We keep getting asked by survey crews and farm depots for something that carries a small parcel a few fields away, flown through the camera. I want a 12-inch FPV cargo quadcopter, 300 a year. It lifts 2.5 kg, in a parcel up to 130 mm long, 250 wide and 50 high, and keeps it at least 25 mm off the ground when parked. It should hold a loaded hover for 0.13 hours on about 830 W, with full thrust at least 1.8 times take-off weight. Ready to fly without cargo it stays under 3 kg. With the propellers turning it must fit a landing box 850 wide, 720 long and 220 high.

It flies in dry weather from grass and gravel. Pilots will drop it on at 1.5 m/s fully loaded, and that mustn't break anything. A blade knocked in handling should give way, not snap. The pilot needs to see ahead, straight down and 90° to either side, with a level picture while the aircraft banks 40°. If the radio link drops, it puts itself on the ground. It uses the 22.2 V, 6 Ah packs we already sell: 132 x 64 x 37 mm, 780 g, QS8 plug, changed in the field without tools. Keep the usual spare-part patterns: boards on a 30.5 mm square, motors on four M3 on a 25 mm circle.

I'd like to build it for about 1,500 euros, with no more than 15,000 in tooling. We have lathes, mills, saws, printers and a soldering bench, and the normal outside suppliers: casting, composites, sheet metal, moulding, forging, extrusion, tube bending, grinding, heat treatment, die cutting, coating and circuit boards.

# The design

**What the parcel does to the layout**

I budget 2.57 kg with the pack, so take-off is 5.07 kg, or 50 N. The rotors set the plan size: each disc is 305 mm across. A square layout with motors 332 mm apart would fit the box easily, but it leaves only 27 mm between the front discs, right where the camera looks up. I spread the front motors to 440 mm and set the rear ones at 360. That opens 135 mm between the front discs, and the swept outline is 745 by 634 mm.

The parcel and the pack both want the middle. A pack strapped on the roof would reach from 165 to 202 mm above the ground, past the blades' plane at 188, and a loose strap end could then reach the blades. So the pack hangs under a belly tray, and the parcel hangs under the pack, on a plate carried by three 50 mm posts. The posts leave 68.5 mm between their faces for the 64 mm pack, which slides out to the left. The parcel's top sits 80 mm above the ground. Take off 50 mm of parcel and 2 mm of crossed straps, and 28 mm remain.

**Landing on the arm tips**

A skid under the belly would have to straddle a 250 mm parcel. A leg under each motor is simpler and gives a wide stance, but the arms then take the landing in bending. At 1.5 m/s there are 5.7 J to absorb, 1.4 J a leg. If arm, plates and rubber sole together give about 8 mm, the peak is 2 × 1.4 / 0.0083, about 340 N a leg. That travel is an estimate to be tested.

The arm is a tube, 16 mm outside with a 1.5 mm wall, in 7075-T6. At the mouth of its root sleeve the stress is 340 × 163 / 227 = 244 MPa, against about 500 at yield. Carbon tube of the same size would save 13 g an arm, 2% of the aircraft in all. With some 0.4 kg left to the mass limit, the price aim decides for aluminium, in the plates too. The root is milled from 7075 as well: behind the tube's end its sleeve alone carries 340 × 185 / 317 = 198 MPa, and a landing on two legs brings it to 280, just past the 276 at which 6061 yields.

The root passes 340 N × 204.5 mm, nearly 70 N m, into the frame. One plate, 100 mm wide and held to 250 MPa, would need 4.1 mm. Two 2 mm plates, 20 mm apart, weigh about the same, work as the flanges of a beam, and keep the boards between them.

The legs are 6 mm rod with 126 mm free. As a column fixed at the top, a leg buckles near 700 N. Sideways it is much weaker: about 80 N at the foot bends it. A rod is a cheap part to lose, but nothing may break, so the leg must become a wider tube, sized for the side load of a gripping foot. Socket, arm and above all the motor mount's 4 mm face must bear that load too, and the grams shorten the hover. How hard a foot can grip, and how far leg and arm give, has to be worked out first.

In the same landing I take 330 N from the cargo. Held rigidly it would pull with 4 × 340 × 2.5 / 5.07 = 670 N; that the straps' stretch halves this is a guess. The narrow tongue that reaches the front post sees about 245 MPa, which rules out 5052 for the cargo plate and calls for 7075. The tray has bent flanges, so it is 5052, which folds without cracking. Around the front post it reaches about 160 MPa of its 193, and I will watch that spot in the drop test. Above some 400 N it yields, so the straps' stretch must be measured first, and the tray thickened if they give too little.

**Rotors that fold when hit**

Each rotor is driven directly. At 9,000 rpm a propeller lifts 27 N and takes 0.56 N m. The motor gives 0.45 N m continuously and 0.7 at peak, so full thrust is for bursts. In hover the speed drops to 6,100 rpm and the torque to 0.56 × (6,100/9,000)² = 0.26 N m. That is 164 W at each shaft and 656 W for four. The electronics take 27 W, so 830 W is enough only if motors and speed controller reach 656 / 803 = 82%, which is to be measured.

A one-piece propeller is lighter and simpler, but a knocked tip breaks it. I hinge three blades on each hub, on 4 mm shoulder screws between two aluminium stars. Spin pulls each blade straight with about 500 N, 16 MPa in the net section of its eye, and lift adds some 28 by bending. A wave washer gives enough friction to hold a parked blade. The nut seats on the screw's shoulder, so tightening it cannot clamp the blade.

I buy wound stators, magnets and bearings, and turn the base, bell cap, steel ring and shaft. The shaft slides in two 5 × 11 × 5 bearings. A clip below takes the lift, and the bell comes off with that clip.

**A camera below the nose**

A fixed camera cannot look down, and pan and tilt alone cannot hold the horizon in a bank, so there are three axes with direct-drive motors. A 50 g load standing 5 mm off its axis asks for 2.5 N mm; the motors are rated at 10. Lugs stop pan at 124° each way, roll at 48°, and tilt at 94° down and 44° up, with the controller holding a few degrees short.

The unit, about 90 g, rests on four silicone balls of 0.8 N/mm: √(3,200/0.09)/2π = 30 Hz, well below the rotors' 102 Hz in hover.

**Moulds only where numbers pay**

The 3,600 blades a year justify injection moulds, one for each hand, in glass-filled nylon. The 1,200 feet justify a small rubber mould. The gimbal's arms, damper plate and camera housing are needed only 300 times each, so they are printed in nylon powder, which allows bosses and cable grooves without tooling. Flat metal parts are laser-cut, and the rubber grip pads die-cut. Roots, motor mounts, hubs and the nose box are milled, which suits their bores and seats. Arm tubes and legs are sawn from stock, and leg sockets turned. Sheet and machined aluminium is tumbled and anodised.

**Current and cable ways**

At full thrust each motor takes 0.56 / 0.016 = 35 A, 140 A in all. The QS8 plug carries 120 A continuously and 180 for a minute, behind a 150 A fuse in the pack. The speed controller has 60 A a channel. Above it sits our own flight controller board, on soft grommets, making 12 V for video and gimbal and 5 V for the radio and satellite receivers. Each small socket on it has its own number of ways, so no lead properly fits a socket of another voltage. The satellite receiver is taped to the top plate's tail, clear of the discs and away from the main current, and its leads come up through a slot in front of it.

Motor leads run inside the arm tubes through grommets. Three of the gimbal's four looms pass through the motors' 5 mm bores and along bridged grooves.

**Building and mending it**

The boards go on the bottom plate first. Each arm is built complete with motor and leg, then screwed on and plugged in. Gimbal, top plate, satellite receiver, tray, cargo plate and propellers follow. An arm with its motor is the spare: eight screws and three plugs. Two of the arms also carry a control antenna with its lead. Holes in the tray reach most of the screws above it, but one in each rear arm stays covered, so a rear arm means taking the tray off.

**Check against the brief**

- Parcel: met; 28 mm to the ground, with 25 asked. Lifting its 2.5 kg hangs on the thrust below. There is room for one of 150 × 280 × 60 mm, with 18 mm left under its straps.
- Landing at 1.5 m/s: to be tested when level, missed on two legs or with sideways drift. In a level landing the root sleeve has a margin of 2.5, the arm tube 2, the tray about 1.2 if the straps give as guessed. If two legs take it all, each carries √2 × 340 = 480 N. The sleeve then sees 480 × 185 / 317 = 280 MPa and the tube 480 × 163 / 227 = 345, against about 500. But on two legs the aircraft stands tilted, and at 10° the foot is pushed sideways with 480 × sin 10° = 83 N, where 80 N is enough to bend the leg. Touching down with sideways drift can do the same.
- Hover of 0.13 h on 830 W: to be tested with the stronger legs and motor mounts. Using 80% of the pack at 37 A gives 4.8 / 37 = 0.13 h, with nothing spare. The cables alone ask for some 1.5% more power, so unless the motors beat 82%, grams must come off, first with carbon arm tubes.
- Thrust: 108 N against 50 N, more than 2.1 times by calculation; to be tested.
- Mass under 3 kg: 2.57 kg budgeted, which the pieces use up before the cables add some 50 g; to be weighed with them.
- Landing box: met, 745 × 634 × 195.5 mm in 850 × 720 × 220.
- Blades that give way: each swings 121° one way and 125° the other; knocks to be tested.
- Camera: the view ahead, 90° down and 120° to each side is met. A level picture in a 40° bank is met: ahead with 45° of roll, and towards the low side with 40° of tilt up, where a stop at 34° would end it at 30°. But on that side the camera looks through the front blades, and the front arm crosses the picture, through its very middle at a bank of 30°. At 40° the frame's front corner also hides the horizon, from some 20° aft of the middle. Whether enough is left to see is to be tested; if not, the gimbal or the front arms must move.
- Lost link: the aircraft flies home, sinks at 1 m/s and disarms; to be tested. Every one carries a satellite receiver for this, and the controller must be set not to arm before it has a fix. Sinking at once would land it wherever it happens to be, which can be a road or a crew. If the fix is lost in the air, it still does that. This hazard stays open: the buyer has yet to say whether crews can keep people off the ground below.
- Pack change without tools: to be tested. Over the crossed cargo straps, with a parcel or without, the pack has under half a millimetre to spare as it passes below the tray's flange; taking off the cross strap gives 1 mm more. A slightly swollen pack would jam, so the flange must become shallower at the rear.
- Dry weather: met; only the bearings are shielded, and the frame is open to rain.
- Grass and gravel: to be tested. The feet are only 10 mm wide; if they sink more than 3 mm, the parcel hangs too low and they need broader soles.
- Spare-part patterns: met for the motors, both flight boards and the video transmitter; the gimbal controller and the two receivers have mounts of their own, which the buyer hasn't agreed to yet.
- Price and tooling: not costed, and due before release. Aluminium for carbon, printed gimbal parts and moulds for blades and feet only serve them.

The main weakness is vibration. About 0.25 kg on an arm of 89 N/mm rings at √(89,000/0.25)/2π = 95 Hz, close to hover speed. So bells and propellers are balanced, blades are matched in sets, and the gyroscope's filters follow the rotors. None of that moves the resonance: the arm must be sized again, with the new legs' mass, to ring clear of hover speed.

The model that follows doesn't have the stronger legs yet, nor the sockets, motor mounts and arms to bear their load, nor the tray's shallower flange, and these hold up its release. Then come loaded drops level, on two feet and drifting, a flight home and a filmed banked turn.

design.py (build123d, millimetres) builds the pieces and their assembly, and ends with product, the parts list, where each made piece names the folder of its shop programs. Part 1 of 3:

FILE: design.py
"""12-inch cargo FPV quadcopter. +x is forward, +y is left."""
import math

from build123d import *


# Fasteners
M3, M3_CORE, M3_CLEAR, M3_CUT = 3, 2.5, 3.2, 3.4  # M3_CUT: clearance in laser-cut sheet
M2, M2_CLEAR, M2_SINK_D = 2, 2.4, 4.4
TAP_DEPTH, CORE_DEPTH = 7, 8  # blind M3 holes
SELF_TAP, SELF_TAP_PILOT = 2.2, 1.7
LEAD_IN = 0.3

# Heights above the floor
ARM_Z = 153
PLATE_T, PLATE_GAP = 2, 20
DECK_Z = ARM_Z - PLATE_GAP / 2
BELLY_Z = DECK_Z - PLATE_T
ROOF_Z = ARM_Z + PLATE_GAP / 2

# Arms: the outer pair of root screws (x, y) and the heading of the left ones, which the right ones mirror
FRONT_ARM, REAR_ARM = (71, 54, 61), (-44, 34.5, 130)
ARM_L = 190
TUBE_D, TUBE_WALL, TUBE_SEAT_D = 16, 1.5, 16.2
SLEEVE_D = 19
ROOT_PITCH, ROOT_SPREAD, ROOT_W, ROOT_HEAD, ROOT_WEB, ROOT_R = 29, 11, 19, 4, 3, 3.5
ROOT_END, ROOT_SEAT = 27, 5
WIRE_WAY_D, WIRE_WAY_END = 7.6, -17
MOUNT_END, MOUNT_SEAT, MOUNT_STEP, MOUNT_KEEL = -45, -24, -21.5, -14
MOUNT_SIZE, MOUNT_R, MOUNT_T, MOUNT_WAY_D, MOUNT_WAY_END = 25, 3.7, 4, 12, -19
TUBE_L = ARM_L + MOUNT_SEAT - ROOT_SEAT
LOCK_X = 9  # lock screw from each tube end; its tip stands in a grommet's groove
LOCK_HEAD_HOLE = 5.5  # in the bottom plate, under the rear roots
TUBE_GROMMET, PLATE_GROMMET = (7, 9.5, 13.3, 3, 2), (6, 9, 12, PLATE_T, 1.5)  # bore, groove, outside, groove width, flange
SOCKET_FLANGE_T, SOCKET_TOP_D, SOCKET_END_D, SOCKET_L = 2, 18, 12, 19
LEG_D, LEG_SEAT_D, LEG_SEAT_L = 6, 6.1, 15
LEG_END_R = 2.5  # no edge cuts the foot's sole
FOOT_D, FOOT_COLLAR_D, FOOT_H, FOOT_SOLE, FOOT_BORE = 10, 8.4, 12, 4, 5.5
LEG_L = ARM_Z - MOUNT_T - SOCKET_L + LEG_SEAT_L - FOOT_SOLE

# Plates: left half of each outline as (x, y, corner radius)
BODY_HALF, TAIL_HALF, NOSE_HALF = 50.5, 32.5, 19
EAR = [(80.5, 54.5, 3), (66.5, 62, 3), (45, BODY_HALF, 10)]
TAIL = [(-62.5, BODY_HALF, 5), (-62.5, TAIL_HALF, 9), (-116, TAIL_HALF, 4)]
TOP_OUTLINE = [(109, NOSE_HALF, 3), (67.5, NOSE_HALF, 5), *EAR, *TAIL]
WING = [(18, BODY_HALF, 2), (18, 65, 3), (-30, 65, 3), (-30, BODY_HALF, 2)]
BOTTOM_OUTLINE = [(69.5, 24.5, 10), *EAR, *WING, *TAIL]
SLOT_W = 3
VENT_X, VENT_Y, VENT_L, VENT_ANGLE, VENT_PITCH, VENT_COUNT = 40.3, 21.5, 30, 107, 9, 7
STRAP_SLOT_X, STRAP_SLOT_Y, STRAP_SLOT_L = (-4.5, 25.5), 42.5, 25
CROSS_X, CROSS_L, CROSS_COUNT = -41, 37, 4
WINDOW_L, WINDOW_W, WINDOW_SIDE = 17, 5, -5
SPARE_HOLES = [(43, STRAP_SLOT_Y), *((x, y) for x in (-75, -109) for y in (9, 25.5))]

# Motor, in heights above the mount's face
PILOT_D, PILOT_H, PILOT_PLAY = 14, 1, 0.05
MOTOR_PCD = 25  # standard motor face: 4 x M3 on a 25 circle
BASE_D, BASE_T, BASE_TOP, BASE_BORE, BASE_SHOULDER_D = 32, 4.5, 21, 9.6, 16
LEAD_NOTCH_W, LEAD_NOTCH_X = 9, -8.5
BEARING_685, BEARING_683 = (5, 11, 5, 6.9, 9.1), (3, 7, 3, 4.3, 5.7)  # bore, outside, width, and the rings' shoulders
BALL_SHARE = 0.3  # a ball's diameter, of outside less bore
BEARING_SEAT_D = BEARING_685[1] - 0.01  # N7, with retaining compound
STATOR_D, STATOR_H, STATOR_Z, STATOR_BORE, STATOR_TEETH, COIL_RISE = 33, 12, 8, 14, 12, 2.2
AIR_GAP, MAGNET_T, MAGNET_ARC, MAGNET_COUNT = 0.4, 1.4, 20, 14
COMB_H, COMB_GAP = 2, 6.45  # the cap's teeth stand between the magnets, and set their pitch
BELL_D, RING_Z, RING_H = 40, 5, 17.5
RING_BORE = STATOR_D + 2 * (AIR_GAP + MAGNET_T)
CAP_BORE, CAP_CEILING, CAP_RIM, CAP_CROWN, CAP_TOP, CAP_BOSS_D = 34, 23, 24, 26.5, 28.5, 19
CAP_VENT_D, CAP_VENT_R, CAP_VENTS = 6.5, 13.5, 6
GLUE_GAP = 0.05
SHAFT_D, SHAFT_SEAT_D, SHAFT_PRESS, SHAFT_FOOT, SHAFT_TOP = 5, 6, 0.015, -2.7, 40
COLLAR_D, COLLAR_H, COLLAR_POCKET_D, COLLAR_POCKET_H = 7.6, 1.2, 8, 1.3  # the cap lifts against the shaft's collar, which the hub shuts in
JOURNAL_D = SHAFT_D - 0.01  # slides in the bearings, so that the bell comes off with its clip
SHIM_D, SHIM_T = 7, 0.3  # picked from 0.1 to 0.5 to take up the end play
SHOULDER_Z = BASE_TOP + SHIM_T
CLIP_GROOVE_D, CLIP_T, CLIP_GROOVE_W = 3.2, 0.6, 0.65  # DIN 6799 3.2

# Propeller
PROP_R, PIVOT_R, PIVOT_D, PIVOT_THREAD = 152.5, 25, 4, 5
HUB_ARM_W, HUB_WAIST_R, HUB_T, HUB_PLATE_T, HUB_BOSS_D, HUB_SCREW_R = 10.5, 20, 2.5, 2, 18, 6.5
HUB_BORE, HUB_PIVOT_BORE = 5.05, 4.05
EYE_D, EYE_T, EYE_HEEL = 12, 5.2, 1  # the heel deepens the side that the pivot loads
BUSH_BORE, BUSH_D, BUSH_L, BUSH_PRESS = 4.03, 6, 5, 0.05
WASHER_BORE, WASHER_D, WASHER_T = 4.3, 9, 0.8
WAVE_T, WAVE_FITTED, WAVE_FREE = 0.2, 0.7, 1.1  # 16 N, for 26 N mm of friction against 3 N mm of blade weight
HUB_H = HUB_T + WAVE_FITTED + EYE_T + 2 * WASHER_T
PIVOT_L = HUB_H + HUB_PLATE_T  # the nut seats on the screw's shoulder, and can't squeeze the blade
BLADE_Z = CAP_TOP + HUB_T + WAVE_FITTED + WASHER_T + EYE_T / 2
HUB_TOP = CAP_TOP + PIVOT_L
# At even steps from pivot to tip: leading edge, trailing edge, blade angle, thickness, and thickness where the trailing edge starts to close.
# That is 0.8 at least, the thinnest wall that the melt fills
BLADE_ROWS = [(5.2, -5.2, 0, 4.4, 4.2), (5.8, -5.6, 3, 4.3, 3.7), (7.1, -8.6, 13, 4.1, 1.9), (8.3, -14.4, 20, 3.8, 0.9), (8.8, -15.5, 22, 3.5, 0.8), (8.8, -15.3, 21, 3.2, 0.8),
              (8.8, -14.9, 19.3, 3, 0.8), (8.8, -14.5, 17.6, 2.9, 0.8), (8.7, -14, 16, 2.7, 0.8), (8.6, -13.4, 14.8, 2.6, 0.8), (8.5, -12.8, 13.7, 2.4, 0.8),
              (8.4, -12.1, 12.7, 2.3, 0.8), (8.2, -11.4, 11.9, 2.1, 0.8), (8, -10.6, 11.2, 2, 0.8), (7.8, -9.8, 10.6, 1.8, 0.8), (7.6, -9, 10, 1.7, 0.8),
              (7.4, -8.3, 9.5, 1.6, 0.8), (7.2, -7.6, 9, 1.5, 0.8)]
# The section's control points from nose to trailing edge: share of the chord, of the trailing edge's thickness, and of the rest of the thickness
AEROFOIL, BACK_SHARE = [(0, 0, 0), (0, 1.1, 0.85), (0.25, 1, 1.6), (0.6, 1, 0.8), (1, 1, 0)], 0.78
BLADE_FOLD = (-121, 125)  # back to the hub's boss, on to the next blade
TIP_BEVEL = 4
# x, y and heading of each arm, the angle of its rotor, and its sense from above
ARMS = {"front left": (*FRONT_ARM, 3, -1), "front right": (FRONT_ARM[0], -FRONT_ARM[1], -FRONT_ARM[2], 4, 1),
        "rear left": (*REAR_ARM, 72, 1), "rear right": (REAR_ARM[0], -REAR_ARM[1], -REAR_ARM[2], 52, -1)}

# Tray
TRAY_T, TRAY_R, TRAY_HALF, TRAY_REAR, TRAY_FRONT = 2, 2, 91.5, -50, 33.5
FLANGE_REAR, FLANGE_FRONT, FLANGE_KINK, TAB_TOP, TAB_L = -11, -6.5, -5, -2.5, 4.5
HANGER_T, HANGER_W, HANGER_HOLE, HANGER_X, HANGER_Y = 4, 11, 4, (-12, 22), 27
TRAY_Z = BELLY_Z - HANGER_T - TRAY_T
CLINCH_HOLE, ACCESS_D = 4.2, 6.5
PAD_L, PAD_W, PAD_T, PAD_R, PAD_Y = 60, 42, 3, 3, 41
PACK_L, PACK_W, PACK_H, PACK_R = 64, 132, 37, 4
PACK_X, PACK_Z = TRAY_REAR + PACK_L / 2, TRAY_Z - PAD_T - PACK_H
PACK_LEADS_Y = 18  # both pass left of the front post, so that the pack slides out to the left with its plug
STRAP_W, STRAP_T, STRAP_Y = 16, 1, 41

# Cargo plate: it hangs from the tray on three posts, between which the pack slides in from the side
POST_FLATS, POST_L, POST_THREAD, POST_FRONT, POST_REAR, POST_Y, POST_EAR = 5.5, 50, 10, 19, -55, 25, 6
CARGO_T, CARGO_HALF, CARGO_FRONT, CARGO_PAD_X, CARGO_STRAP_Y = 2, 40, 4, -25.5, 19
CARGO_Z = TRAY_Z - POST_L - CARGO_T
CARGO_X = -10  # the middle of a parcel up to 150 long, 280 wide and 60 high; it leaves 20 to the ground

# Electronics
STACK_X, STACK_PITCH = 4, 30.5  # standard flight stack pattern
BOARD_T, FC_SIZE, FC_R, FC_HOLE = 1.6, 40, 3, 4
LOW_SPACER, SPACER_D, NUT_H = 3, 6, 2.4
GUMMY_D, GUMMY_BELOW, GUMMY_ABOVE = 6.5, 3.6, 1.4  # the flight controller's grommets, as fitted
ESC_L, ESC_W, ESC_TAB_L, ESC_TAB_W = 40, 46, 13, 27  # the tab takes the battery's leads and the capacitor
INLET_X, BULLET_X, BULLET_Y = 26, (7.5, 12.5, 17.5), 19.5  # on the speed controller
INLET_L, INLET_W, INLET_T = 9, 7, 0.4  # the tab's plus and minus pads
BULLET_PIN, BULLET_D, BULLET_L, BULLET_SOCKET_L = 3.5, 4.5, 7, 9  # 3.5 mm bullet connector
ESC_Z = DECK_Z + LOW_SPACER
FC_Z = ESC_Z + BOARD_T + NUT_H + GUMMY_BELOW
BULLET_Z = ESC_Z + BOARD_T + BULLET_D / 2
VTX_X, VTX_SIZE = -74, 36
QS8_X, QS8_L, QS8_W, QS8_SCREWS, QS8_POLES, QS8_PIN = 45.5, 26, 13, 34, 12, 8  # QS8 panel plug
QS8_SHROUD, QS8_FLANGE_T, QS8_CUP, QS8_GRIP = 12, 4, 7, 12
CAPACITOR_AT, CAPACITOR_D, CAPACITOR_L, CAPACITOR_PITCH = (31.5, 14.5), 12.5, 25, 5
ANTENNA_AT, ANTENNA_HOLE, ANTENNA_L = (-100, 18), 6.4, 80  # its head hangs below pack and cargo plate
DIPOLE_ARMS, DIPOLE_X, DIPOLE_D, DIPOLE_L, SADDLE_L = ("front right", "rear left"), 80, 5, 75, 16  # one of the two always sees the pilot
RECEIVER_AT, RECEIVER_HOLE_AT = (-76, -2), (-52, -2)
SATELLITE_AT, SATELLITE_SLOT_X = (-92, 0), CROSS_X - (CROSS_COUNT - 1) * VENT_PITCH  # on the top plate's tail; its leads come up through the last cross slot

# Gimbal
PAN_X, TILT_X, CAMERA_Z = 92, 102, 107
BOX_SIZE, BOX_R, BOX_WALL, BOX_FLOOR, BOX_HOLE_D = 38, 3.5, 1.5, 2, 27
LUG_X, LUG_Y, LUG_REAR, LUG_HALF, LUG_R = 63, 9, 59, 13, 3.5
BOX_NOTCH_W, BOX_NOTCH_H = 8, 9
DAMPER_D, DAMPER_H, DAMPER_WALL, DAMPER_PITCH = 8, 6, 0.6, 25  # 0.8 N/mm each: the gimbal's 90 g bounce at 30 Hz, the rotors turn at 70 to 150
DAMPER_NECK, DAMPER_BORE, DAMPER_HEAD_D, DAMPER_HEAD_T = 4, 2, 6, 1
CARRIER_SIZE, CARRIER_T, CARRIER_R = 32, 2, 3.5
BOSS_R, BOSS_D, BOSS_ABOVE, BOSS_BELOW, BOSS_ROOM_D = 12.7, 4.6, 2, 4, 8  # the gimbal controller's three bosses; the front one goes on down as the pan stop
GIMBAL_BOARD, GIMBAL_BOARD_T, SUR_SPOT, SUR_H = 31, 1, 9, 1.8  # with a JST SUR socket in each corner
PAN_LEAD_R, CARRIER_HOLE_D, LOOM_SLOT_W = 8, 7, 3  # ways for the looms and their plugs
CARRIER_Z = DECK_Z + BOX_FLOOR + DAMPER_H
GIMBAL_BOARD_Z = CARRIER_Z + CARRIER_T + BOSS_ABOVE
GM_D, GM_H, GM_BORE, GM_PCD, GM_FACE = 20, 8, 5, 14, 2.8  # gimbal motor
LINK_T, LINK_W, LINK_SINK = 5.5, 14, 1.7
YOKE_BACK, YOKE_LEFT, YOKE_RIGHT, YOKE_RIGHT_T, YOKE_PAD_R, YOKE_H, YOKE_KNEE, YOKE_BACK_HALF = -25, 29, -25, 4, 11, 17, -13, 19
SWAY = 2  # room for the dampers' travel over the pan arm
PAN_HUB_TOP = CARRIER_Z - GM_H - CAMERA_Z
PAN_ARM_TOP = PAN_HUB_TOP - SWAY
PAN_ARM_FACE = TILT_X + YOKE_BACK - GM_H - PAN_X
PAN_ARM_SLOPE = 14
GROOVE_W, GROOVE_DEPTH, KEEPER_L, KEEPER_T = 4, 4.4, 3, 1  # cable ways, and the bridges that keep the looms in them
PAN_STOP, ROLL_STOP, TILT_STOPS = 124, 48, (-94, 44)  # the controller keeps to 120, 45, and -90 to 40
PAN_LUG_R, PAN_LUG_H, PAN_LUG_LAP = 14.5, 4.5, 2.5
ROLL_LUG_R, ROLL_LUG_HALF, ROLL_LUG_ARC, ROLL_LUG_L = (11, 15), 25, 40, (7.5, 4)  # the last: on the pan arm, on the yoke
TILT_LUG_R, TILT_LUG_HALF, TILT_LUG_H = (6.5, 10), 12, 2.5
CAMERA_REAR, CAMERA_FRONT, CAMERA_H, CAMERA_W, CAMERA_WALL = -16, 16, 32, 35, 1.6
CAMERA_REAR_R, CAMERA_FRONT_R, CAMERA_EDGE_R, CAMERA_SPLIT = 11, 6, 5, -12
GLASS_D, GLASS_T, APERTURE_D = 16, 1, 13
TILT_FACE = YOKE_LEFT - LINK_T - GM_H
TILT_WALL = 1.8
MODULE_SIZE, MODULE_REAR, MODULE_FRONT, LENS_D, LENS_END = 19, -8, 3, 14, 13  # 19 mm micro camera with M12 lens
MODULE_SCREWS = [(-4.5, -5.5), (-4.5, 5.5)]
LID_SCREWS, LID_SEAT = [(8, 11.5), (8, -11.5), (-11.5, 0)], -14
AXLE_L, AXLE_THREAD, INSERT_D, INSERT_L = 6, 3.8, 3, 4  # the camera's idle axle and its insert
IDLE_SEAT_D, IDLE_SEAT_DEPTH, IDLE_BOSS_D, IDLE_BOSS_T = BEARING_683[1] + GLUE_GAP, 5.5, 12, 6.5

BOTTOM = (Align.CENTER, Align.CENTER, Align.MIN)
TOP = (Align.CENTER, Align.CENTER, Align.MAX)
FLIP = Rot(180, 0, 0)


def both_sides(points):
    return [(x, side * y) for x, y in points for side in (1, -1)]


def square(x, pitch):
    return both_sides([(x + pitch / 2, pitch / 2), (x - pitch / 2, pitch / 2)])


def circle_of(radius, count, start=0):
    return [(radius * math.cos(a), radius * math.sin(a)) for a in (math.radians(start + 360 * k / count) for k in range(count))]


def rounded(corners):
    """A face through corners (x, y, radius)."""
    if sum(a[0] * b[1] - b[0] * a[1] for a, b in zip(corners, corners[1:] + corners[:1])) < 0:
        corners = corners[::-1]
    with BuildSketch() as sketch:
        Polygon(*[c[:2] for c in corners], align=None)
        for x, y, radius in corners:
            if radius:
                fillet(sketch.vertices().sort_by_distance((x, y, 0))[0], radius)
    return sketch.sketch


def symmetric(half):
    return rounded(half + [(x, -y, r) for x, y, r in half[::-1]])


def sector(inner, outer, start, end):
    """A piece of a ring, between two angles."""
    with BuildSketch() as sketch:
        with BuildLine():
            near, far = (CenterArc((0, 0), radius, start, end - start) for radius in (inner, outer))
            Line(near @ 0, far @ 0)
            Line(near @ 1, far @ 1)
        make_face()
    return sketch.sketch


def section(points):
    """The half section (radius, height) of a turned piece."""
    return Plane.XZ * rounded([(r, z, 0) for r, z in points])


def arm_place(name, z=0):
    x, y, heading = ARMS[name][:3]
    return Pos(x, y, z) * Rot(0, 0, heading)


ROOT_HOLES = both_sides([(0, ROOT_SPREAD / 2), (-ROOT_PITCH, ROOT_SPREAD / 2)])
LUG_HOLES = both_sides([(LUG_X, LUG_Y)])
FRAME_HOLES = [tuple((arm_place(name) * Pos(*p)).position)[:2] for name in ARMS for p in ROOT_HOLES] + LUG_HOLES
MOTOR_HOLES = circle_of(MOTOR_PCD / 2, 4, 45)
HUB_HOLES, PIVOTS = circle_of(HUB_SCREW_R, 3), circle_of(PIVOT_R, 3)
CAP_HOLES = circle_of(CAP_VENT_R, CAP_VENTS, 30)
STACK_HOLES, VTX_HOLES = square(STACK_X, STACK_PITCH), square(VTX_X, STACK_PITCH)
TRAY_HOLES = both_sides([(x, HANGER_Y) for x in HANGER_X])
QS8_HOLES = both_sides([(QS8_X, QS8_SCREWS / 2)])
LOCK_HEAD_HOLES = [tuple((arm_place(name) * Pos(ROOT_SEAT + LOCK_X, 0)).position)[:2] for name in ARMS if "rear" in name]
POST_HOLES = [(POST_FRONT, 0), *both_sides([(POST_REAR, POST_Y)])]
BOSS_HOLES = [(BOSS_R, 0), *both_sides([(0, BOSS_R)])]
BULLETS = [(way * x, side) for way in (1, -1) for side in (1, -1) for x in BULLET_X]
DAMPER_HOLES = square(0, DAMPER_PITCH)
GM_HOLES = circle_of(GM_PCD / 2, 4, 45)
TOP_HOLES = FRAME_HOLES + both_sides(SPARE_HOLES)
BOTTOM_HOLES = TOP_HOLES + STACK_HOLES + VTX_HOLES + QS8_HOLES
ACCESS_HOLES = [(x, y) for x, y in FRAME_HOLES + STACK_HOLES if TRAY_REAR + ACCESS_D < x < TRAY_FRONT]  # for the screws that the tray covers
PAD_HOLES = [(x - PACK_X, y - PAD_Y) for x, y in TRAY_HOLES + ACCESS_HOLES if abs(x - PACK_X) < PAD_L / 2 and abs(y - PAD_Y) < PAD_W / 2]


# ---------------------------------------------------------------- frame

def arm_windows():
    with BuildSketch() as sketch:
        for name, (_, y, *_) in ARMS.items():
            with Locations(arm_place(name) * Pos(-ROOT_PITCH / 2, math.copysign(1, y) * WINDOW_SIDE)):
                SlotOverall(WINDOW_L, WINDOW_W)
    return sketch.sketch


def top_slots():
    with BuildSketch() as sketch:
        for side in (1, -1):
            with Locations(*[(VENT_X - k * VENT_PITCH, side * VENT_Y) for k in range(VENT_COUNT)]):
                SlotOverall(VENT_L, SLOT_W, rotation=side * VENT_ANGLE)
        with Locations(*[(x, y) for x in STRAP_SLOT_X for y in (-STRAP_SLOT_Y, 0, STRAP_SLOT_Y)]):
            SlotOverall(STRAP_SLOT_L, SLOT_W)
        with Locations(*[(CROSS_X - k * VENT_PITCH, 0) for k in range(CROSS_COUNT)]):
            SlotOverall(CROSS_L, SLOT_W, rotation=90)
    return sketch.sketch


def make_top_plate():
    with BuildPart() as plate:
        extrude(symmetric(TOP_OUTLINE), PLATE_T)
        extrude(top_slots(), PLATE_T, mode=Mode.SUBTRACT)
        extrude(arm_windows(), PLATE_T, mode=Mode.SUBTRACT)
        with Locations(*TOP_HOLES):
            Hole(M3_CUT / 2)
    return plate.part


def plug_window():
    with BuildSketch() as sketch:
        with Locations((QS8_X, 0)):
            RectangleRounded(QS8_W + 0.4, QS8_L + 0.4, 1.7)
    return sketch.sketch


def make_bottom_plate():
    with BuildPart() as plate:
        extrude(symmetric(BOTTOM_OUTLINE), PLATE_T)
        extrude(arm_windows(), PLATE_T, mode=Mode.SUBTRACT)
        extrude(plug_window(), PLATE_T, mode=Mode.SUBTRACT)
        with Locations(*BOTTOM_HOLES):
            Hole(M3_CUT / 2)
        with Locations(*TRAY_HOLES):
            Hole(CLINCH_HOLE / 2)
        with Locations(*LOCK_HEAD_HOLES):
            Hole(LOCK_HEAD_HOLE / 2)
        with Locations(ANTENNA_AT):
            Hole(ANTENNA_HOLE / 2)
        with Locations(RECEIVER_HOLE_AT):
            Hole(PLATE_GROMMET[1] / 2)
    return plate.part


def root_outline():
    """Two screw heads and the web between them; the motor leads leave by the bays beside it."""
    side, web, rear = ROOT_W / 2, ROOT_WEB / 2, -ROOT_PITCH
    return symmetric([(ROOT_SEAT, side, 0), (-ROOT_HEAD, side, 2), (-ROOT_HEAD, web, ROOT_R), (rear + ROOT_HEAD, web, ROOT_R),
                      (rear + ROOT_HEAD, side, 2), (rear - ROOT_HEAD, side, ROOT_R)])


def make_arm_root():
    with BuildPart() as root:
        extrude(root_outline(), PLATE_GAP / 2, both=True)
        with BuildSketch(Plane.YZ.offset(ROOT_SEAT)):
            Circle(SLEEVE_D / 2)
            Circle(TUBE_SEAT_D / 2, mode=Mode.SUBTRACT)
        extrude(amount=ROOT_END - ROOT_SEAT)
        chamfer(root.faces().sort_by(Axis.X)[-1].edges(), LEAD_IN)
        with BuildSketch(Plane.YZ.offset(ROOT_SEAT)):
            Circle(WIRE_WAY_D / 2)
        extrude(amount=WIRE_WAY_END - ROOT_SEAT, mode=Mode.SUBTRACT)
        for face in (Pos(0, 0, PLATE_GAP / 2), FLIP * Pos(0, 0, PLATE_GAP / 2)):
            with Locations(*[face * Pos(*p) for p in ROOT_HOLES]):
                Cylinder(M3 / 2, TAP_DEPTH, align=TOP, mode=Mode.SUBTRACT)
                Cylinder(M3_CORE / 2, CORE_DEPTH, align=TOP, mode=Mode.SUBTRACT)
        with Locations((ROOT_SEAT + LOCK_X, 0)):
            Cylinder(M2_CLEAR / 2, SLEEVE_D, align=TOP, mode=Mode.SUBTRACT)
    return root.part


def make_arm_tube():
    with BuildPart() as tube:
        with BuildSketch(Plane.YZ):
            Circle(TUBE_D / 2)
            Circle(TUBE_D / 2 - TUBE_WALL, mode=Mode.SUBTRACT)
        extrude(amount=TUBE_L)
        with Locations((LOCK_X, 0), (TUBE_L - LOCK_X, 0)):
            Cylinder(SELF_TAP_PILOT / 2, TUBE_D, align=TOP, mode=Mode.SUBTRACT)
    return tube.part


def mount_outline():
    half = MOUNT_SIZE / 2
    return symmetric([(half, half, MOUNT_R), (MOUNT_KEEL + 4, half, MOUNT_R), (MOUNT_KEEL, half - 2, 0)])


def make_motor_mount():
    with BuildPart() as mount:
        with BuildSketch(Plane.YZ.offset(MOUNT_END)):
            Circle(SLEEVE_D / 2)
        extrude(amount=MOUNT_KEEL - MOUNT_END)
        with BuildSketch(Plane.YZ.offset(MOUNT_END)):
            Circle(TUBE_SEAT_D / 2)
        extrude(amount=MOUNT_SEAT - MOUNT_END, mode=Mode.SUBTRACT)
        chamfer(mount.faces().sort_by(Axis.X)[0].edges(), LEAD_IN)
        with BuildSketch(Plane.YZ.offset(MOUNT_SEAT)):  # way for the motor leads
            Circle(MOUNT_WAY_D / 2)
        extrude(amount=MOUNT_WAY_END - MOUNT_SEAT, mode=Mode.SUBTRACT)
        with Locations((MOUNT_STEP, 0)):
            Box(MOUNT_SIZE, MOUNT_SIZE, SLEEVE_D, align=(Align.MIN, Align.CENTER, Align.MIN), mode=Mode.SUBTRACT)
        extrude(mount_outline(), -MOUNT_T)
        Hole(PILOT_D / 2)
        with Locations(*MOTOR_HOLES):
            Hole(M3_CLEAR / 2)
        with Locations((MOUNT_SEAT - LOCK_X, 0)):
            Cylinder(M2_CLEAR / 2, SLEEVE_D, align=TOP, mode=Mode.SUBTRACT)
    return mount.part


def socket_flange():
    with BuildSketch() as sketch:
        RectangleRounded(MOUNT_SIZE, MOUNT_SIZE, MOUNT_R)
    return sketch.sketch


def make_leg_socket():
    pilot = (PILOT_D - PILOT_PLAY) / 2
    with BuildPart() as socket:
        revolve(section([(0, PILOT_H), (pilot - LEAD_IN, PILOT_H), (pilot, PILOT_H - LEAD_IN), (pilot, 0),
                         (SOCKET_TOP_D / 2, -SOCKET_FLANGE_T), (SOCKET_END_D / 2, -SOCKET_L), (0, -SOCKET_L)]), Axis.Z)
        extrude(socket_flange(), -SOCKET_FLANGE_T)
        with Locations(Pos(0, 0, -SOCKET_L) * FLIP):
            CounterSinkHole(LEG_SEAT_D / 2, LEG_SEAT_D / 2 + LEAD_IN, LEG_SEAT_L, 90)
        with Locations(*MOTOR_HOLES):
            Hole(M3_CLEAR / 2)
    return socket.part


def make_leg():
    with BuildPart() as leg:
        with BuildSketch():
            Circle(LEG_D / 2)
        extrude(amount=LEG_L)
        fillet(leg.faces().sort_by(Axis.Z)[0].edges(), LEG_END_R)
    return leg.part


def make_foot():
    with BuildPart() as foot:
        with Locations((0, 0, FOOT_D / 2)):
            Sphere(FOOT_D / 2)
            Cone(FOOT_COLLAR_D / 2 + 0.2, FOOT_COLLAR_D / 2 - 0.2, FOOT_H - FOOT_D / 2, align=BOTTOM)
        with Locations((0, 0, FOOT_H)):
            Cylinder(FOOT_BORE / 2, FOOT_H - FOOT_SOLE, align=TOP, mode=Mode.SUBTRACT)
        fillet(foot.faces().filter_by(Plane.XY).sort_by(Axis.Z)[0].edges(), LEG_END_R)
    return foot.part


def strap_slots():
    with BuildSketch() as sketch:
        with Locations(*both_sides([(TRAY_REAR + PACK_L + SLOT_W / 2, STRAP_Y)])):
            SlotOverall(STRAP_W + SLOT_W + 1, SLOT_W, rotation=90)
    return sketch.sketch


def tray_ears():
    with BuildSketch() as sketch:
        with Locations(*[(x + POST_EAR / 2, y) for x, y in POST_HOLES[1:]]):
            RectangleRounded(3 * POST_EAR, 2 * POST_EAR, POST_EAR - 1)
    return sketch.sketch


def make_tray():
    outer = TRAY_R + TRAY_T
    knee, inner = TRAY_HALF - outer, TRAY_HALF - TRAY_T
    with BuildPart() as tray:
        with BuildSketch(Plane.YZ.offset(TRAY_REAR)):
            add(rounded([(0, 0, 0), (inner, 0, TRAY_R), (inner, FLANGE_REAR, 0), (TRAY_HALF, FLANGE_REAR, 0), (TRAY_HALF, TRAY_T, outer), (0, TRAY_T, 0)]))
        extrude(amount=TRAY_FRONT - TRAY_REAR)
        with BuildSketch(Plane.XZ):  # the flanges are deeper at the rear
            add(rounded([(TRAY_REAR, FLANGE_REAR, 0), (FLANGE_KINK, FLANGE_FRONT, 0), (TRAY_FRONT, FLANGE_FRONT, 0), (TRAY_FRONT, FLANGE_REAR, 0)]))
        extrude(amount=-TRAY_HALF, mode=Mode.SUBTRACT)
        with BuildSketch(Plane.XY.offset(FLANGE_FRONT)):  # stop tab
            add(rounded([(TRAY_FRONT, inner, 0), (TRAY_FRONT, TRAY_HALF, 0), (TRAY_FRONT + outer, TRAY_HALF, outer - 0.001), (TRAY_FRONT + outer, knee - TAB_L, 0),
                         (TRAY_FRONT + TRAY_R, knee - TAB_L, 0), (TRAY_FRONT + TRAY_R, inner, TRAY_R - 0.001)]))
        extrude(amount=TAB_TOP - FLANGE_FRONT)
        mirror(about=Plane.XZ)
        extrude(tray_ears(), TRAY_T)
        extrude(strap_slots(), TRAY_T, mode=Mode.SUBTRACT)
        with Locations(*ACCESS_HOLES):
            Hole(ACCESS_D / 2)
        with Locations(*TRAY_HOLES, *POST_HOLES):
            Hole(M3_CUT / 2)
    return tray.part


def make_cargo_plate():
    """Two straps go round the parcel fore and aft, and one across."""
    slot = STRAP_W + SLOT_W + 1
    with BuildPart() as plate:
        with BuildSketch():
            add(symmetric([(POST_FRONT + POST_EAR, POST_EAR + 1, 5), (CARGO_FRONT, POST_EAR + 1, 5), (CARGO_FRONT, CARGO_HALF, 8), (POST_REAR - POST_EAR, CARGO_HALF, 8)]))
            with Locations((CARGO_PAD_X, 0)):
                with GridLocations(PAD_W + SLOT_W, 2 * CARGO_STRAP_Y, 2, 2):
                    SlotOverall(slot, SLOT_W, rotation=90, mode=Mode.SUBTRACT)
                with GridLocations(0, PAD_L + SLOT_W, 1, 2):
                    SlotOverall(slot, SLOT_W, mode=Mode.SUBTRACT)
        extrude(amount=CARGO_T)
        with Locations(*POST_HOLES):
            Hole(M3_CUT / 2)
    return plate.part


def make_tray_hanger():
    with BuildPart() as hanger:
        with BuildSketch():
            with Locations((sum(HANGER_X) / 2, 0)):
                SlotCenterToCenter(HANGER_X[1] - HANGER_X[0], HANGER_W)
            with Locations(*[(x, 0) for x in HANGER_X]):
                Circle(HANGER_HOLE / 2, mode=Mode.SUBTRACT)
        extrude(amount=HANGER_T)
    return hanger.part


def make_grip_pad():
    """The tray screw's head lies sunk in it, clear of the battery."""
    with BuildPart() as pad:
        with BuildSketch():
            RectangleRounded(PAD_L, PAD_W, PAD_R)
            with Locations(*PAD_HOLES):
                Circle(ACCESS_D / 2, mode=Mode.SUBTRACT)
        extrude(amount=PAD_T)
    return pad.part


# ---------------------------------------------------------------- motor

def make_motor_base():
    pilot, tube, seat = (PILOT_D - PILOT_PLAY) / 2, (STATOR_BORE - GLUE_GAP) / 2, BEARING_SEAT_D / 2
    lower, upper = BEARING_685[2] - PILOT_H, BASE_TOP - BEARING_685[2]
    with BuildPart() as base:
        revolve(section([(seat + LEAD_IN, -PILOT_H), (pilot - LEAD_IN, -PILOT_H), (pilot, LEAD_IN - PILOT_H), (pilot, 0), (BASE_D / 2, 0), (BASE_D / 2, BASE_T),
                         (BASE_SHOULDER_D / 2, BASE_T), (BASE_SHOULDER_D / 2, STATOR_Z), (tube, STATOR_Z), (tube, BASE_TOP - LEAD_IN), (tube - LEAD_IN, BASE_TOP),
                         (seat + LEAD_IN, BASE_TOP), (seat, BASE_TOP - LEAD_IN), (seat, upper), (BASE_BORE / 2, upper), (BASE_BORE / 2, lower), (seat, lower),
                         (seat, LEAD_IN - PILOT_H)]), Axis.Z)
        extrude(lead_notch(), BASE_T, mode=Mode.SUBTRACT)
        with Locations(*MOTOR_HOLES):
            Hole(M3 / 2)
    return base.part


def lead_notch():
    return symmetric([(LEAD_NOTCH_X, LEAD_NOTCH_W / 2, 2.5), (-BELL_D / 2, LEAD_NOTCH_W / 2, 0)])


def make_stator():
    with BuildPart() as stator:
        with BuildSketch():
            Circle(STATOR_D / 2)
            Circle(STATOR_D / 2 - 1, mode=Mode.SUBTRACT)
            with PolarLocations(STATOR_D / 2, STATOR_TEETH, 180 / STATOR_TEETH):
                Rectangle(4, 1.8, mode=Mode.SUBTRACT)
            with PolarLocations(12.3, STATOR_TEETH):
                Rectangle(7.4, 2.4)
            Circle(9)
            Circle(STATOR_BORE / 2, mode=Mode.SUBTRACT)
        extrude(amount=STATOR_H)
        with BuildSketch(*[Plane.YZ.rotated((0, 0, 360 * k / STATOR_TEETH)).offset(9.6) for k in range(STATOR_TEETH)]):  # coils
            with Locations((0, STATOR_H / 2)):
                SlotOverall(STATOR_H + 2 * COIL_RISE, 4.8, rotation=90)
        extrude(amount=5.4)
    return stator.part


def make_flux_ring():
    with BuildPart() as ring:
        revolve(section([(RING_BORE / 2, RING_Z), (BELL_D / 2 - LEAD_IN, RING_Z), (BELL_D / 2, RING_Z + LEAD_IN), (BELL_D / 2, RING_Z + RING_H),
                         (RING_BORE / 2 + LEAD_IN, RING_Z + RING_H), (RING_BORE / 2, RING_Z + RING_H - LEAD_IN)]), Axis.Z)
    return ring.part


def make_magnet():
    inner, outer = STATOR_D / 2 + AIR_GAP, (RING_BORE - GLUE_GAP) / 2
    with BuildPart() as magnet:
        revolve(section([(inner, 0), (outer, 0), (outer, STATOR_H), (inner, STATOR_H)]), Axis.Z, MAGNET_ARC)
    return magnet.part


def make_bell_cap():
    bore, spigot, foot, seat = (SHAFT_SEAT_D - SHAFT_PRESS) / 2, (RING_BORE - GLUE_GAP) / 2, STATOR_Z + STATOR_H - COMB_H, RING_Z + RING_H
    with BuildPart() as cap:
        revolve(section([(bore, CAP_CEILING), (CAP_BORE / 2, CAP_CEILING), (CAP_BORE / 2, foot), (spigot - LEAD_IN, foot), (spigot, foot + LEAD_IN), (spigot, seat),
                         (BELL_D / 2, seat), (BELL_D / 2, CAP_RIM), (CAP_BOSS_D / 2, CAP_CROWN), (CAP_BOSS_D / 2, CAP_TOP), (bore + LEAD_IN, CAP_TOP),
                         (bore, CAP_TOP - LEAD_IN)]), Axis.Z)
        with BuildSketch(Plane.XY.offset(foot)):
            with PolarLocations(spigot, MAGNET_COUNT):
                Rectangle(3 * MAGNET_T, COMB_GAP)
        extrude(amount=COMB_H, mode=Mode.SUBTRACT)
        with Locations(*[(x, y, CAP_TOP) for x, y in CAP_HOLES]):
            Hole(CAP_VENT_D / 2)
        with Locations(*[(x, y, CAP_TOP) for x, y in HUB_HOLES]):
            Hole(M3 / 2)
    return cap.part


def make_motor_shaft():
    r, seat, collar, pilot, groove = JOURNAL_D / 2, SHAFT_SEAT_D / 2, COLLAR_D / 2, SHAFT_D / 2, CLIP_GROOVE_D / 2
    with BuildPart() as shaft:
        revolve(section([(0, SHAFT_FOOT), (r - LEAD_IN, SHAFT_FOOT), (r, SHAFT_FOOT + LEAD_IN), (r, -PILOT_H - CLIP_GROOVE_W), (groove, -PILOT_H - CLIP_GROOVE_W),
                         (groove, -PILOT_H), (r, -PILOT_H), (r, SHOULDER_Z), (seat, SHOULDER_Z), (seat, CAP_TOP), (collar, CAP_TOP), (collar, CAP_TOP + COLLAR_H),
                         (pilot, CAP_TOP + COLLAR_H), (pilot, SHAFT_TOP - LEAD_IN), (pilot - LEAD_IN, SHAFT_TOP), (0, SHAFT_TOP)]), Axis.Z)
    return shaft.part


# ---------------------------------------------------------------- propeller

def hub_outline():
    with BuildSketch() as sketch:
        with PolarLocations(PIVOT_R / 2, 3):
            SlotCenterToCenter(PIVOT_R, HUB_ARM_W)
        fillet(sketch.vertices().filter_by(lambda v: math.hypot(v.X, v.Y) < HUB_ARM_W), HUB_WAIST_R)
    return sketch.sketch


def star(thickness, screw_hole, boss=0):
    with BuildPart() as hub:
        extrude(hub_outline(), thickness, dir=(0, 0, 1))
        if boss:
            Cylinder(HUB_BOSS_D / 2, boss, align=BOTTOM)
            Cylinder(COLLAR_POCKET_D / 2, COLLAR_POCKET_H, align=BOTTOM, mode=Mode.SUBTRACT)
        Hole(HUB_BORE / 2)
        with Locations(*HUB_HOLES):
            Hole(screw_hole / 2)
        with Locations(*[(x, y, thickness) for x, y in PIVOTS]):
            CounterSinkHole(HUB_PIVOT_BORE / 2, HUB_PIVOT_BORE / 2 + LEAD_IN, counter_sink_angle=90)
    return hub.part


def make_hub():
    return star(HUB_T, M3_CLEAR, HUB_H)


def make_hub_plate():
    return star(HUB_PLATE_T, M3_CUT)


def aerofoil(span, lead, trail, angle, thick, land):
    """A cambered section with a round nose and a thin, rounded tail, span away from the blade's pivot."""
    slope = math.tan(math.radians(angle))

    def point(along, up):
        y = lead + (trail + land / 2 - lead) * along
        return Vector(span, y, y * slope + up)

    tail = Vector(span, trail - land / 2, (trail - land / 2) * slope)
    back, face = ([point(along, side * (blunt * land / 2 + share * swell * (thick - land))) for along, blunt, swell in AEROFOIL]
                  for side, share in ((1, BACK_SHARE), (-1, 1 - BACK_SHARE)))
    return Face(Wire([Edge.make_bezier(*back), Edge.make_bezier(back[-1], tail, face[-1]), Edge.make_bezier(*face[::-1])]))


def make_blade_ccw():
    tip, lead = PROP_R - PIVOT_R, BLADE_ROWS[-1][0]
    with BuildPart() as blade:
        loft([aerofoil(tip * k / (len(BLADE_ROWS) - 1), *row) for k, row in enumerate(BLADE_ROWS)])
        with BuildSketch():
            with Locations((-EYE_HEEL / 2, 0)):
                SlotCenterToCenter(EYE_HEEL, EYE_D)
        extrude(amount=EYE_T / 2, both=True)
        extrude(rounded([(tip + 1, lead - TIP_BEVEL - 1, 0), (tip + 1, lead + 2, 0), (tip - TIP_BEVEL - 2, lead + 2, 0)]), EYE_T, both=True, mode=Mode.SUBTRACT)
        Hole((BUSH_D - BUSH_PRESS) / 2)
    return blade.part


def make_blade_cw():
    with BuildPart() as blade:
        add(make_blade_ccw())
        mirror(about=Plane.XZ, mode=Mode.REPLACE)
    return blade.part


# ---------------------------------------------------------------- gimbal

def box_outline():
    half = BOX_SIZE / 2
    return symmetric([(half, half, BOX_R), (-half, half, 2.4), (-half, LUG_HALF, LUG_R), (LUG_REAR - PAN_X, LUG_HALF, LUG_R)])


def box_pocket():
    half = BOX_SIZE / 2 - BOX_WALL
    return symmetric([(half, half, BOX_R), (-half, half, BOX_R)])


def make_nose_box():
    """Its lug is a spacer between the plates; z = 0 is the top plate's underside."""
    with BuildPart() as box:
        extrude(box_outline(), -PLATE_GAP)
        extrude(box_pocket(), BOX_FLOOR - PLATE_GAP, mode=Mode.SUBTRACT)
        Box(BOX_SIZE, BOX_NOTCH_W, BOX_NOTCH_H, align=(Align.MAX, Align.CENTER, Align.MAX), mode=Mode.SUBTRACT)
        Hole(BOX_HOLE_D / 2)
        with Locations(BOSS_HOLES[0]):
            Hole(BOSS_ROOM_D / 2)
        with Locations(*DAMPER_HOLES):
            Hole(DAMPER_NECK / 2)
        for face in (Pos(), Pos(0, 0, -PLATE_GAP) * FLIP):
            with Locations(*[face * Pos(x - PAN_X, y) for x, y in LUG_HOLES]):
                Cylinder(M3 / 2, TAP_DEPTH, align=TOP, mode=Mode.SUBTRACT)
                Cylinder(M3_CORE / 2, CORE_DEPTH, align=TOP, mode=Mode.SUBTRACT)
    return box.part


def loom_way():
    with BuildSketch() as sketch:
        Circle(CARRIER_HOLE_D / 2)
        with Locations((PAN_LEAD_R / 2, 0)):
            SlotCenterToCenter(PAN_LEAD_R, LOOM_SLOT_W)
    return sketch.sketch


def make_damper_plate():
    top, stop_end = CARRIER_T + BOSS_ABOVE, GM_H + SWAY + LINK_T - PAN_LUG_H + PAN_LUG_LAP
    with BuildPart() as plate:
        with BuildSketch():
            RectangleRounded(CARRIER_SIZE, CARRIER_SIZE, CARRIER_R)
            with Locations(*GM_HOLES):
                Circle(M2_CLEAR / 2, mode=Mode.SUBTRACT)
            with Locations(*DAMPER_HOLES):
                Circle(DAMPER_NECK / 2, mode=Mode.SUBTRACT)
        extrude(amount=CARRIER_T)
        extrude(loom_way(), CARRIER_T, mode=Mode.SUBTRACT)
        with Locations(BOSS_HOLES[0]):
            Cylinder(BOSS_D / 2, stop_end, align=TOP)
        with Locations(*[(x, y, top) for x, y in BOSS_HOLES]):
            Cylinder(BOSS_D / 2, top + BOSS_BELOW, align=TOP)
            Cylinder(SELF_TAP_PILOT / 2, top + BOSS_BELOW - 1.2, align=TOP, mode=Mode.SUBTRACT)
    return plate.part


# Each motor's place: its fixed face is z = 0, its turning face z = GM_H. Pan is in the pan arm's coordinates, the others in the camera's.
PAN_MOTOR = Pos(0, 0, PAN_HUB_TOP + GM_H) * FLIP
ROLL_MOTOR = Pos(YOKE_BACK - GM_H, 0, 0) * Rot(0, 90, 0)
TILT_MOTOR = Pos(0, TILT_FACE + GM_H, 0) * Rot(90, 0, 0)


def fixed_side(motor, depth):
    """Screw heads that bear at that depth behind a motor's fixed face."""
    return [motor * Pos(x, y, -depth) * FLIP for x, y in GM_HOLES]


def turning_side(motor, depth):
    return [motor * Pos(x, y, GM_H + depth) for x, y in GM_HOLES]


def pan_arm_side(inset):
    """The side view of the pan arm's inner face, moved into the arm by inset."""
    top, face, slant = PAN_ARM_TOP - LINK_T + inset, PAN_ARM_FACE - inset, PAN_ARM_SLOPE + inset * (2 - math.sqrt(2))
    return [(0, top, 0), (face + slant, top, 3 + inset), (face, top - slant, 3 + inset), (face, 0, 0)]


def make_pan_arm():
    """The origin is where the pan and roll axes cross."""
    roll, under = Pos(TILT_X - PAN_X, 0, 0) * ROLL_MOTOR, PAN_ARM_TOP - LINK_T
    lug_end = PAN_STOP + math.degrees(math.asin(BOSS_D / 2 / BOSS_R))
    with BuildPart() as arm:
        extrude(Plane.XZ * rounded(pan_arm_side(0) + pan_arm_side(LINK_T)[::-1]), LINK_W / 2, both=True)
        with Locations(PAN_MOTOR * Pos(0, 0, GM_H)):
            Cylinder(GM_D / 2, LINK_T + SWAY, align=BOTTOM)
        with Locations(roll * FLIP):
            Cylinder(GM_D / 2, LINK_T, align=BOTTOM)
        extrude(Plane.XY.offset(under) * sector(GM_D / 2 - 1, PAN_LUG_R, lug_end, 360 - lug_end), PAN_LUG_H, dir=(0, 0, 1))  # pan stop
        extrude(Plane.XZ * rounded(pan_arm_side(GROOVE_DEPTH) + [(0, 0, 0)]), GROOVE_W / 2, both=True, mode=Mode.SUBTRACT)
        extrude(Plane.YZ.offset(PAN_ARM_FACE) * sector(*ROLL_LUG_R, 90 - ROLL_LUG_HALF, 90 + ROLL_LUG_HALF), ROLL_LUG_L[0], dir=(1, 0, 0))  # roll stop, across the groove
        with Locations((-GM_PCD / 2, 0, under)):
            Box(KEEPER_L - 1, GROOVE_W, KEEPER_T, align=BOTTOM)
        with Locations(PAN_MOTOR * Pos(0, 0, GM_H)):
            Cylinder(GM_BORE / 2 + 0.5, LINK_T + SWAY, align=BOTTOM, mode=Mode.SUBTRACT)
        with Locations(roll * FLIP):
            Cylinder(GM_BORE / 2 + 0.5, GROOVE_DEPTH, align=BOTTOM, mode=Mode.SUBTRACT)
        with Locations(*turning_side(PAN_MOTOR, LINK_T + SWAY)):
            CounterBoreHole(M2_CLEAR / 2, M2_SINK_D / 2, LINK_SINK + SWAY, LINK_T + SWAY)
        with Locations(*fixed_side(roll, LINK_T)):
            CounterBoreHole(M2_CLEAR / 2, M2_SINK_D / 2, LINK_SINK, LINK_T)
    return arm.part

def make_yoke():
    """The origin is where the roll and tilt axes cross."""
    back, left, right = YOKE_BACK + LINK_T, YOKE_LEFT - LINK_T, YOKE_RIGHT + YOKE_RIGHT_T
    plan = [(YOKE_PAD_R, YOKE_LEFT, 0), (YOKE_KNEE, YOKE_LEFT, 5), (YOKE_BACK, YOKE_BACK_HALF, 5), (YOKE_BACK, -YOKE_BACK_HALF, 5), (YOKE_KNEE, YOKE_RIGHT, 5),
            (YOKE_PAD_R, YOKE_RIGHT, 0), (YOKE_PAD_R, right, 0), (YOKE_KNEE + 1, right, 2), (back, 2 - YOKE_BACK_HALF, 2), (back, YOKE_BACK_HALF - 2, 2),
            (YOKE_KNEE + 2, left, 2), (YOKE_PAD_R, left, 0)]
    floor, knee, lug = LINK_T - GROOVE_DEPTH, [Vector(p[:2]) for p in plan[-3:-1]], ROLL_LUG_HALF + ROLL_STOP
    groove = [(0, 0, 0), (0, YOKE_LEFT - floor, 0), (YOKE_KNEE + 0.5, YOKE_LEFT - floor, 4), (YOKE_BACK + floor, YOKE_BACK_HALF - 1, 4), (YOKE_BACK + floor, 0, 0)]
    with BuildPart() as yoke:
        extrude(rounded(plan), YOKE_PAD_R + 1, both=True)
        with BuildSketch(Plane.XZ) as side:
            Circle(YOKE_PAD_R - 0.1)
            Rectangle(1 - YOKE_BACK, YOKE_H, align=(Align.MAX, Align.CENTER))
            fillet(side.vertices().filter_by(lambda v: -YOKE_PAD_R < v.X < 0), 5)
        extrude(amount=YOKE_LEFT + 1, both=True, mode=Mode.INTERSECT)
        extrude(rounded(groove), GROOVE_W / 2 - 0.5, both=True, mode=Mode.SUBTRACT)
        with Locations(Pos(back, GM_D / 2) * Rot(0, 0, 90), Pos((knee[0] + knee[1]) / 2) * Rot(0, 0, (knee[1] - knee[0]).get_angle(Vector(1, 0)))):
            Box(KEEPER_L, KEEPER_T, GROOVE_W, align=(Align.CENTER, Align.MIN, Align.CENTER))
        for start in (90 + lug, 90 - lug - ROLL_LUG_ARC):  # roll stops
            extrude(Plane.YZ.offset(YOKE_BACK) * sector(*ROLL_LUG_R, start, start + ROLL_LUG_ARC), ROLL_LUG_L[1], dir=(-1, 0, 0))
        extrude(Plane.XZ.offset(-right) * sector(IDLE_BOSS_D / 2 - 1, TILT_LUG_R[1], TILT_STOPS[1] + TILT_LUG_HALF, 360 + TILT_STOPS[0] - TILT_LUG_HALF),
                TILT_LUG_H, dir=(0, 1, 0))  # tilt stops
        with Locations(ROLL_MOTOR * Pos(0, 0, GM_H)):
            Cylinder(GM_BORE / 2 + 0.5, LINK_T, align=BOTTOM, mode=Mode.SUBTRACT)
        with Locations(TILT_MOTOR * FLIP):
            Cylinder(GM_BORE / 2 + 0.5, GROOVE_DEPTH, align=BOTTOM, mode=Mode.SUBTRACT)
        with Locations(*turning_side(ROLL_MOTOR, LINK_T), *fixed_side(TILT_MOTOR, LINK_T)):
            CounterBoreHole(M2_CLEAR / 2, M2_SINK_D / 2, LINK_SINK, LINK_T)
        with Locations(from_right(0, YOKE_RIGHT, 0)):  # seat of the idle bearing
            Cylinder(IDLE_BOSS_D / 2, IDLE_BOSS_T, align=TOP)
            CounterBoreHole(BEARING_683[4] / 2, IDLE_SEAT_D / 2, IDLE_SEAT_DEPTH, IDLE_BOSS_T)
    return yoke.part


def camera_body(inset):
    with BuildPart() as body:
        rear, front, half = CAMERA_REAR + inset, CAMERA_FRONT - inset, CAMERA_H / 2 - inset
        extrude(Plane.XZ * symmetric([(front, half, CAMERA_FRONT_R - inset), (rear, half, CAMERA_REAR_R - inset)]), CAMERA_W / 2 - inset, both=True)
        fillet(body.faces().filter_by(Plane.XZ).edges(), CAMERA_EDGE_R - inset)
    return body.part


def from_right(x, y, z):
    return Pos(x, y, z) * Rot(90, 0, 0)


def make_camera_shell():
    with BuildPart() as shell:
        add(camera_body(0))
        add(camera_body(CAMERA_WALL), mode=Mode.SUBTRACT)
        with Locations(TILT_MOTOR * Pos(0, 0, GM_H + TILT_WALL)):  # well for the tilt motor
            Cylinder(GM_D / 2 + CAMERA_WALL, CAMERA_W / 2 - TILT_FACE + TILT_WALL - 1, align=TOP)
        with Locations(*[from_right(x, CAMERA_SPLIT, z) for x, z in LID_SCREWS]):
            Cylinder(3.2, TILT_FACE - CAMERA_SPLIT, align=TOP)
            Cylinder(SELF_TAP_PILOT / 2, 9, align=TOP, mode=Mode.SUBTRACT)
        with Locations(TILT_MOTOR * Pos(0, 0, GM_H)):
            Cylinder(GM_D / 2 + 0.3, GM_H, align=TOP, mode=Mode.SUBTRACT)
            Cylinder(GM_BORE / 2, TILT_WALL, align=BOTTOM, mode=Mode.SUBTRACT)
        with Locations(*turning_side(TILT_MOTOR, TILT_WALL)):
            Cylinder(M2_CLEAR / 2, TILT_WALL, align=TOP, mode=Mode.SUBTRACT)
        with Locations(Pos(CAMERA_FRONT, 0, 0) * Rot(0, 90, 0)):
            Cylinder(GLASS_D / 2 + 1.5, CAMERA_WALL + 0.6, align=TOP)
            CounterBoreHole(APERTURE_D / 2, GLASS_D / 2 + 0.2, GLASS_T, 3)
        split(bisect_by=Plane.XZ.offset(-CAMERA_SPLIT), keep=Keep.BOTTOM)
    return shell.part


def make_camera_lid():
    with BuildPart() as lid:
        add(camera_body(0))
        split(bisect_by=Plane.XZ.offset(-CAMERA_SPLIT), keep=Keep.TOP)
        extrude(Plane.XZ.offset(CAMERA_W / 2) * sector(*TILT_LUG_R, -TILT_LUG_HALF, TILT_LUG_HALF), TILT_LUG_H, dir=(0, -1, 0))  # tilt stop
        with Locations(((MODULE_REAR + MODULE_FRONT) / 2, CAMERA_SPLIT, 0)):  # pad for the camera module
            Box(MODULE_FRONT - MODULE_REAR, -CAMERA_SPLIT - MODULE_SIZE / 2, CAMERA_H - 2 * CAMERA_WALL - 1.4, align=(Align.CENTER, Align.MIN, Align.CENTER))
        with Locations(*[from_right(x, -CAMERA_W / 2, z) for x, z in LID_SCREWS + MODULE_SCREWS]):
            CounterBoreHole(M2_CLEAR / 2, M2_SINK_D / 2, CAMERA_W / 2 + LID_SEAT, CAMERA_W / 2)
        with Locations(from_right(0, -CAMERA_W / 2, 0)):
            CounterSinkHole(INSERT_D / 2, INSERT_D / 2 + LEAD_IN, INSERT_L + 1.5, 90)
    return lid.part


def make_flight_controller():
    with BuildPart() as board:
        with BuildSketch():
            RectangleRounded(FC_SIZE, FC_SIZE, FC_R)
            with Locations(*square(0, STACK_PITCH)):
                Circle(FC_HOLE / 2, mode=Mode.SUBTRACT)
        extrude(amount=BOARD_T)
    return board.part


# ---------------------------------------------------------------- bought parts, to catalogue sizes

def ring(bore, outside, height):
    with BuildPart() as part:
        with BuildSketch():
            Circle(outside / 2)
            if bore:
                Circle(bore / 2, mode=Mode.SUBTRACT)
        extrude(amount=height)
    return part.part


def inner_ring(bore, outside, width, low, high):
    with BuildPart() as part:
        add(ring(bore, low, width))
        with Locations((0, 0, width / 2)):
            Torus((low + high) / 4, (outside - bore) * BALL_SHARE / 2 + 0.01, mode=Mode.SUBTRACT)  # raceway
    return part.part


def outer_ring(bore, outside, width, low, high):
    """With its shields, and its balls as one ring."""
    with BuildPart() as part:
        revolve(section([(high / 2, 0), (outside / 2, 0), (outside / 2, width), (high / 2, width), (high / 2, width - 0.3), (low / 2 + 0.05, width - 0.3),
                         (low / 2 + 0.05, 0.3), (high / 2, 0.3)]), Axis.Z)
        with Locations((0, 0, width / 2)):
            Torus((low + high) / 4, (outside - bore) * BALL_SHARE / 2)
    return part.part


def screw(d, length, head_d, head_h, key):
    with BuildPart() as part:
        revolve(section([(0, -length), (d / 2, -length), (d / 2, 0), (head_d / 2, 0), (head_d / 2, 0.25 * head_h), (0.42 * head_d, 0.65 * head_h),
                         (0.25 * head_d, head_h), (0, head_h)]), Axis.Z)
        with BuildSketch(Plane.XY.offset(head_h)):
            RegularPolygon(key / 2, 6, major_radius=False)
        extrude(amount=-0.6 * head_h, mode=Mode.SUBTRACT)
    return part.part


def button_screw(length):
    return screw(M3, length, 5.7, 1.65, 2)


def pan_screw(length):
    return screw(M2, length, 4, 1.6, 1.3)


def tapping_screw(length):
    return screw(SELF_TAP, length, 4.2, 1.8, 1.3)


def nut(d, flats, height, collar=0):
    with BuildPart() as part:
        with BuildSketch():
            RegularPolygon(flats / 2, 6, major_radius=False)
        extrude(amount=height)
        if collar:
            Cylinder(flats / 2 - 0.2, collar, align=BOTTOM)
        Hole(d / 2)
    return part.part


def shoulder_screw(d, length, thread_d, thread_length):
    with BuildPart() as part:
        Cylinder(d / 2 + 1, 2, align=BOTTOM)
        chamfer(part.edges().sort_by(Axis.Z)[-1], 0.4)
        Cylinder(d / 2 - 0.01, length, align=TOP)
        Cylinder(thread_d / 2, length + thread_length, align=TOP)
        with BuildSketch(Plane.XY.offset(2)):
            RegularPolygon(1, 6, major_radius=False)
        extrude(amount=-1.4, mode=Mode.SUBTRACT)
    return part.part


def grommet(bore, groove, outside, width, flange, lower_flange=0):
    a, b, c = width / 2, width / 2 + flange, width / 2 + (lower_flange or flange)
    with BuildPart() as part:
        revolve(section([(bore / 2, -c), (outside / 2, -c), (outside / 2, -a), (groove / 2, -a), (groove / 2, a), (outside / 2, a), (outside / 2, b), (bore / 2, b)]), Axis.Z)
    return part.part


def make_wave_washer():
    """One bow, as fitted."""
    half, rise = WASHER_D / 2 + 0.1, WAVE_FITTED - WAVE_T
    with BuildPart() as part:
        with BuildSketch(Plane.XZ):
            with BuildLine():
                low, high = (ThreePointArc((-half, z + rise), (0, z), (half, z + rise)) for z in (0, WAVE_T))
                Line(low @ 0, high @ 0)
                Line(low @ 1, high @ 1)
            make_face()
        extrude(amount=half, both=True)
        add(ring(WASHER_BORE, WASHER_D, WAVE_FREE), mode=Mode.INTERSECT)
    return part.part


def make_cargo_post():
    with BuildPart() as part:
        with BuildSketch():
            RegularPolygon(POST_FLATS / 2, 6, major_radius=False, rotation=30)
        extrude(amount=POST_L)
        with Locations(Pos(), Pos(0, 0, POST_L) * FLIP):
            Cylinder(M3 / 2, POST_THREAD, align=BOTTOM, mode=Mode.SUBTRACT)
    return part.part


def make_clinch_nut():
    with BuildPart() as part:
        Cylinder(3.15, 1.5, align=BOTTOM)
        Cylinder(CLINCH_HOLE / 2, 0.9, align=TOP)
        Hole(M3 / 2)
    return part.part


def make_insert():
    with BuildPart() as part:
        Cylinder(INSERT_D / 2, INSERT_L, align=TOP)
        Hole(M2 / 2)
    return part.part


def make_shaft_clip():
    with BuildPart() as part:
        with BuildSketch():
            Circle(3.5)
            Circle(CLIP_GROOVE_D / 2, mode=Mode.SUBTRACT)
            Polygon((0, -1.2), (4, -2.2), (4, 2.2), (0, 1.2), align=None, mode=Mode.SUBTRACT)
        extrude(amount=CLIP_T)
    return part.part


def make_gimbal_stator():
    with BuildPart() as part:
        Cylinder(GM_D / 2, GM_FACE, align=BOTTOM)
        Cylinder(GM_D / 2 - 1.9, GM_H - GM_FACE - 0.3, align=BOTTOM)
        Hole(3)
        with Locations(*GM_HOLES):
            Cylinder(M2 / 2, GM_FACE, align=BOTTOM, mode=Mode.SUBTRACT)
    return part.part
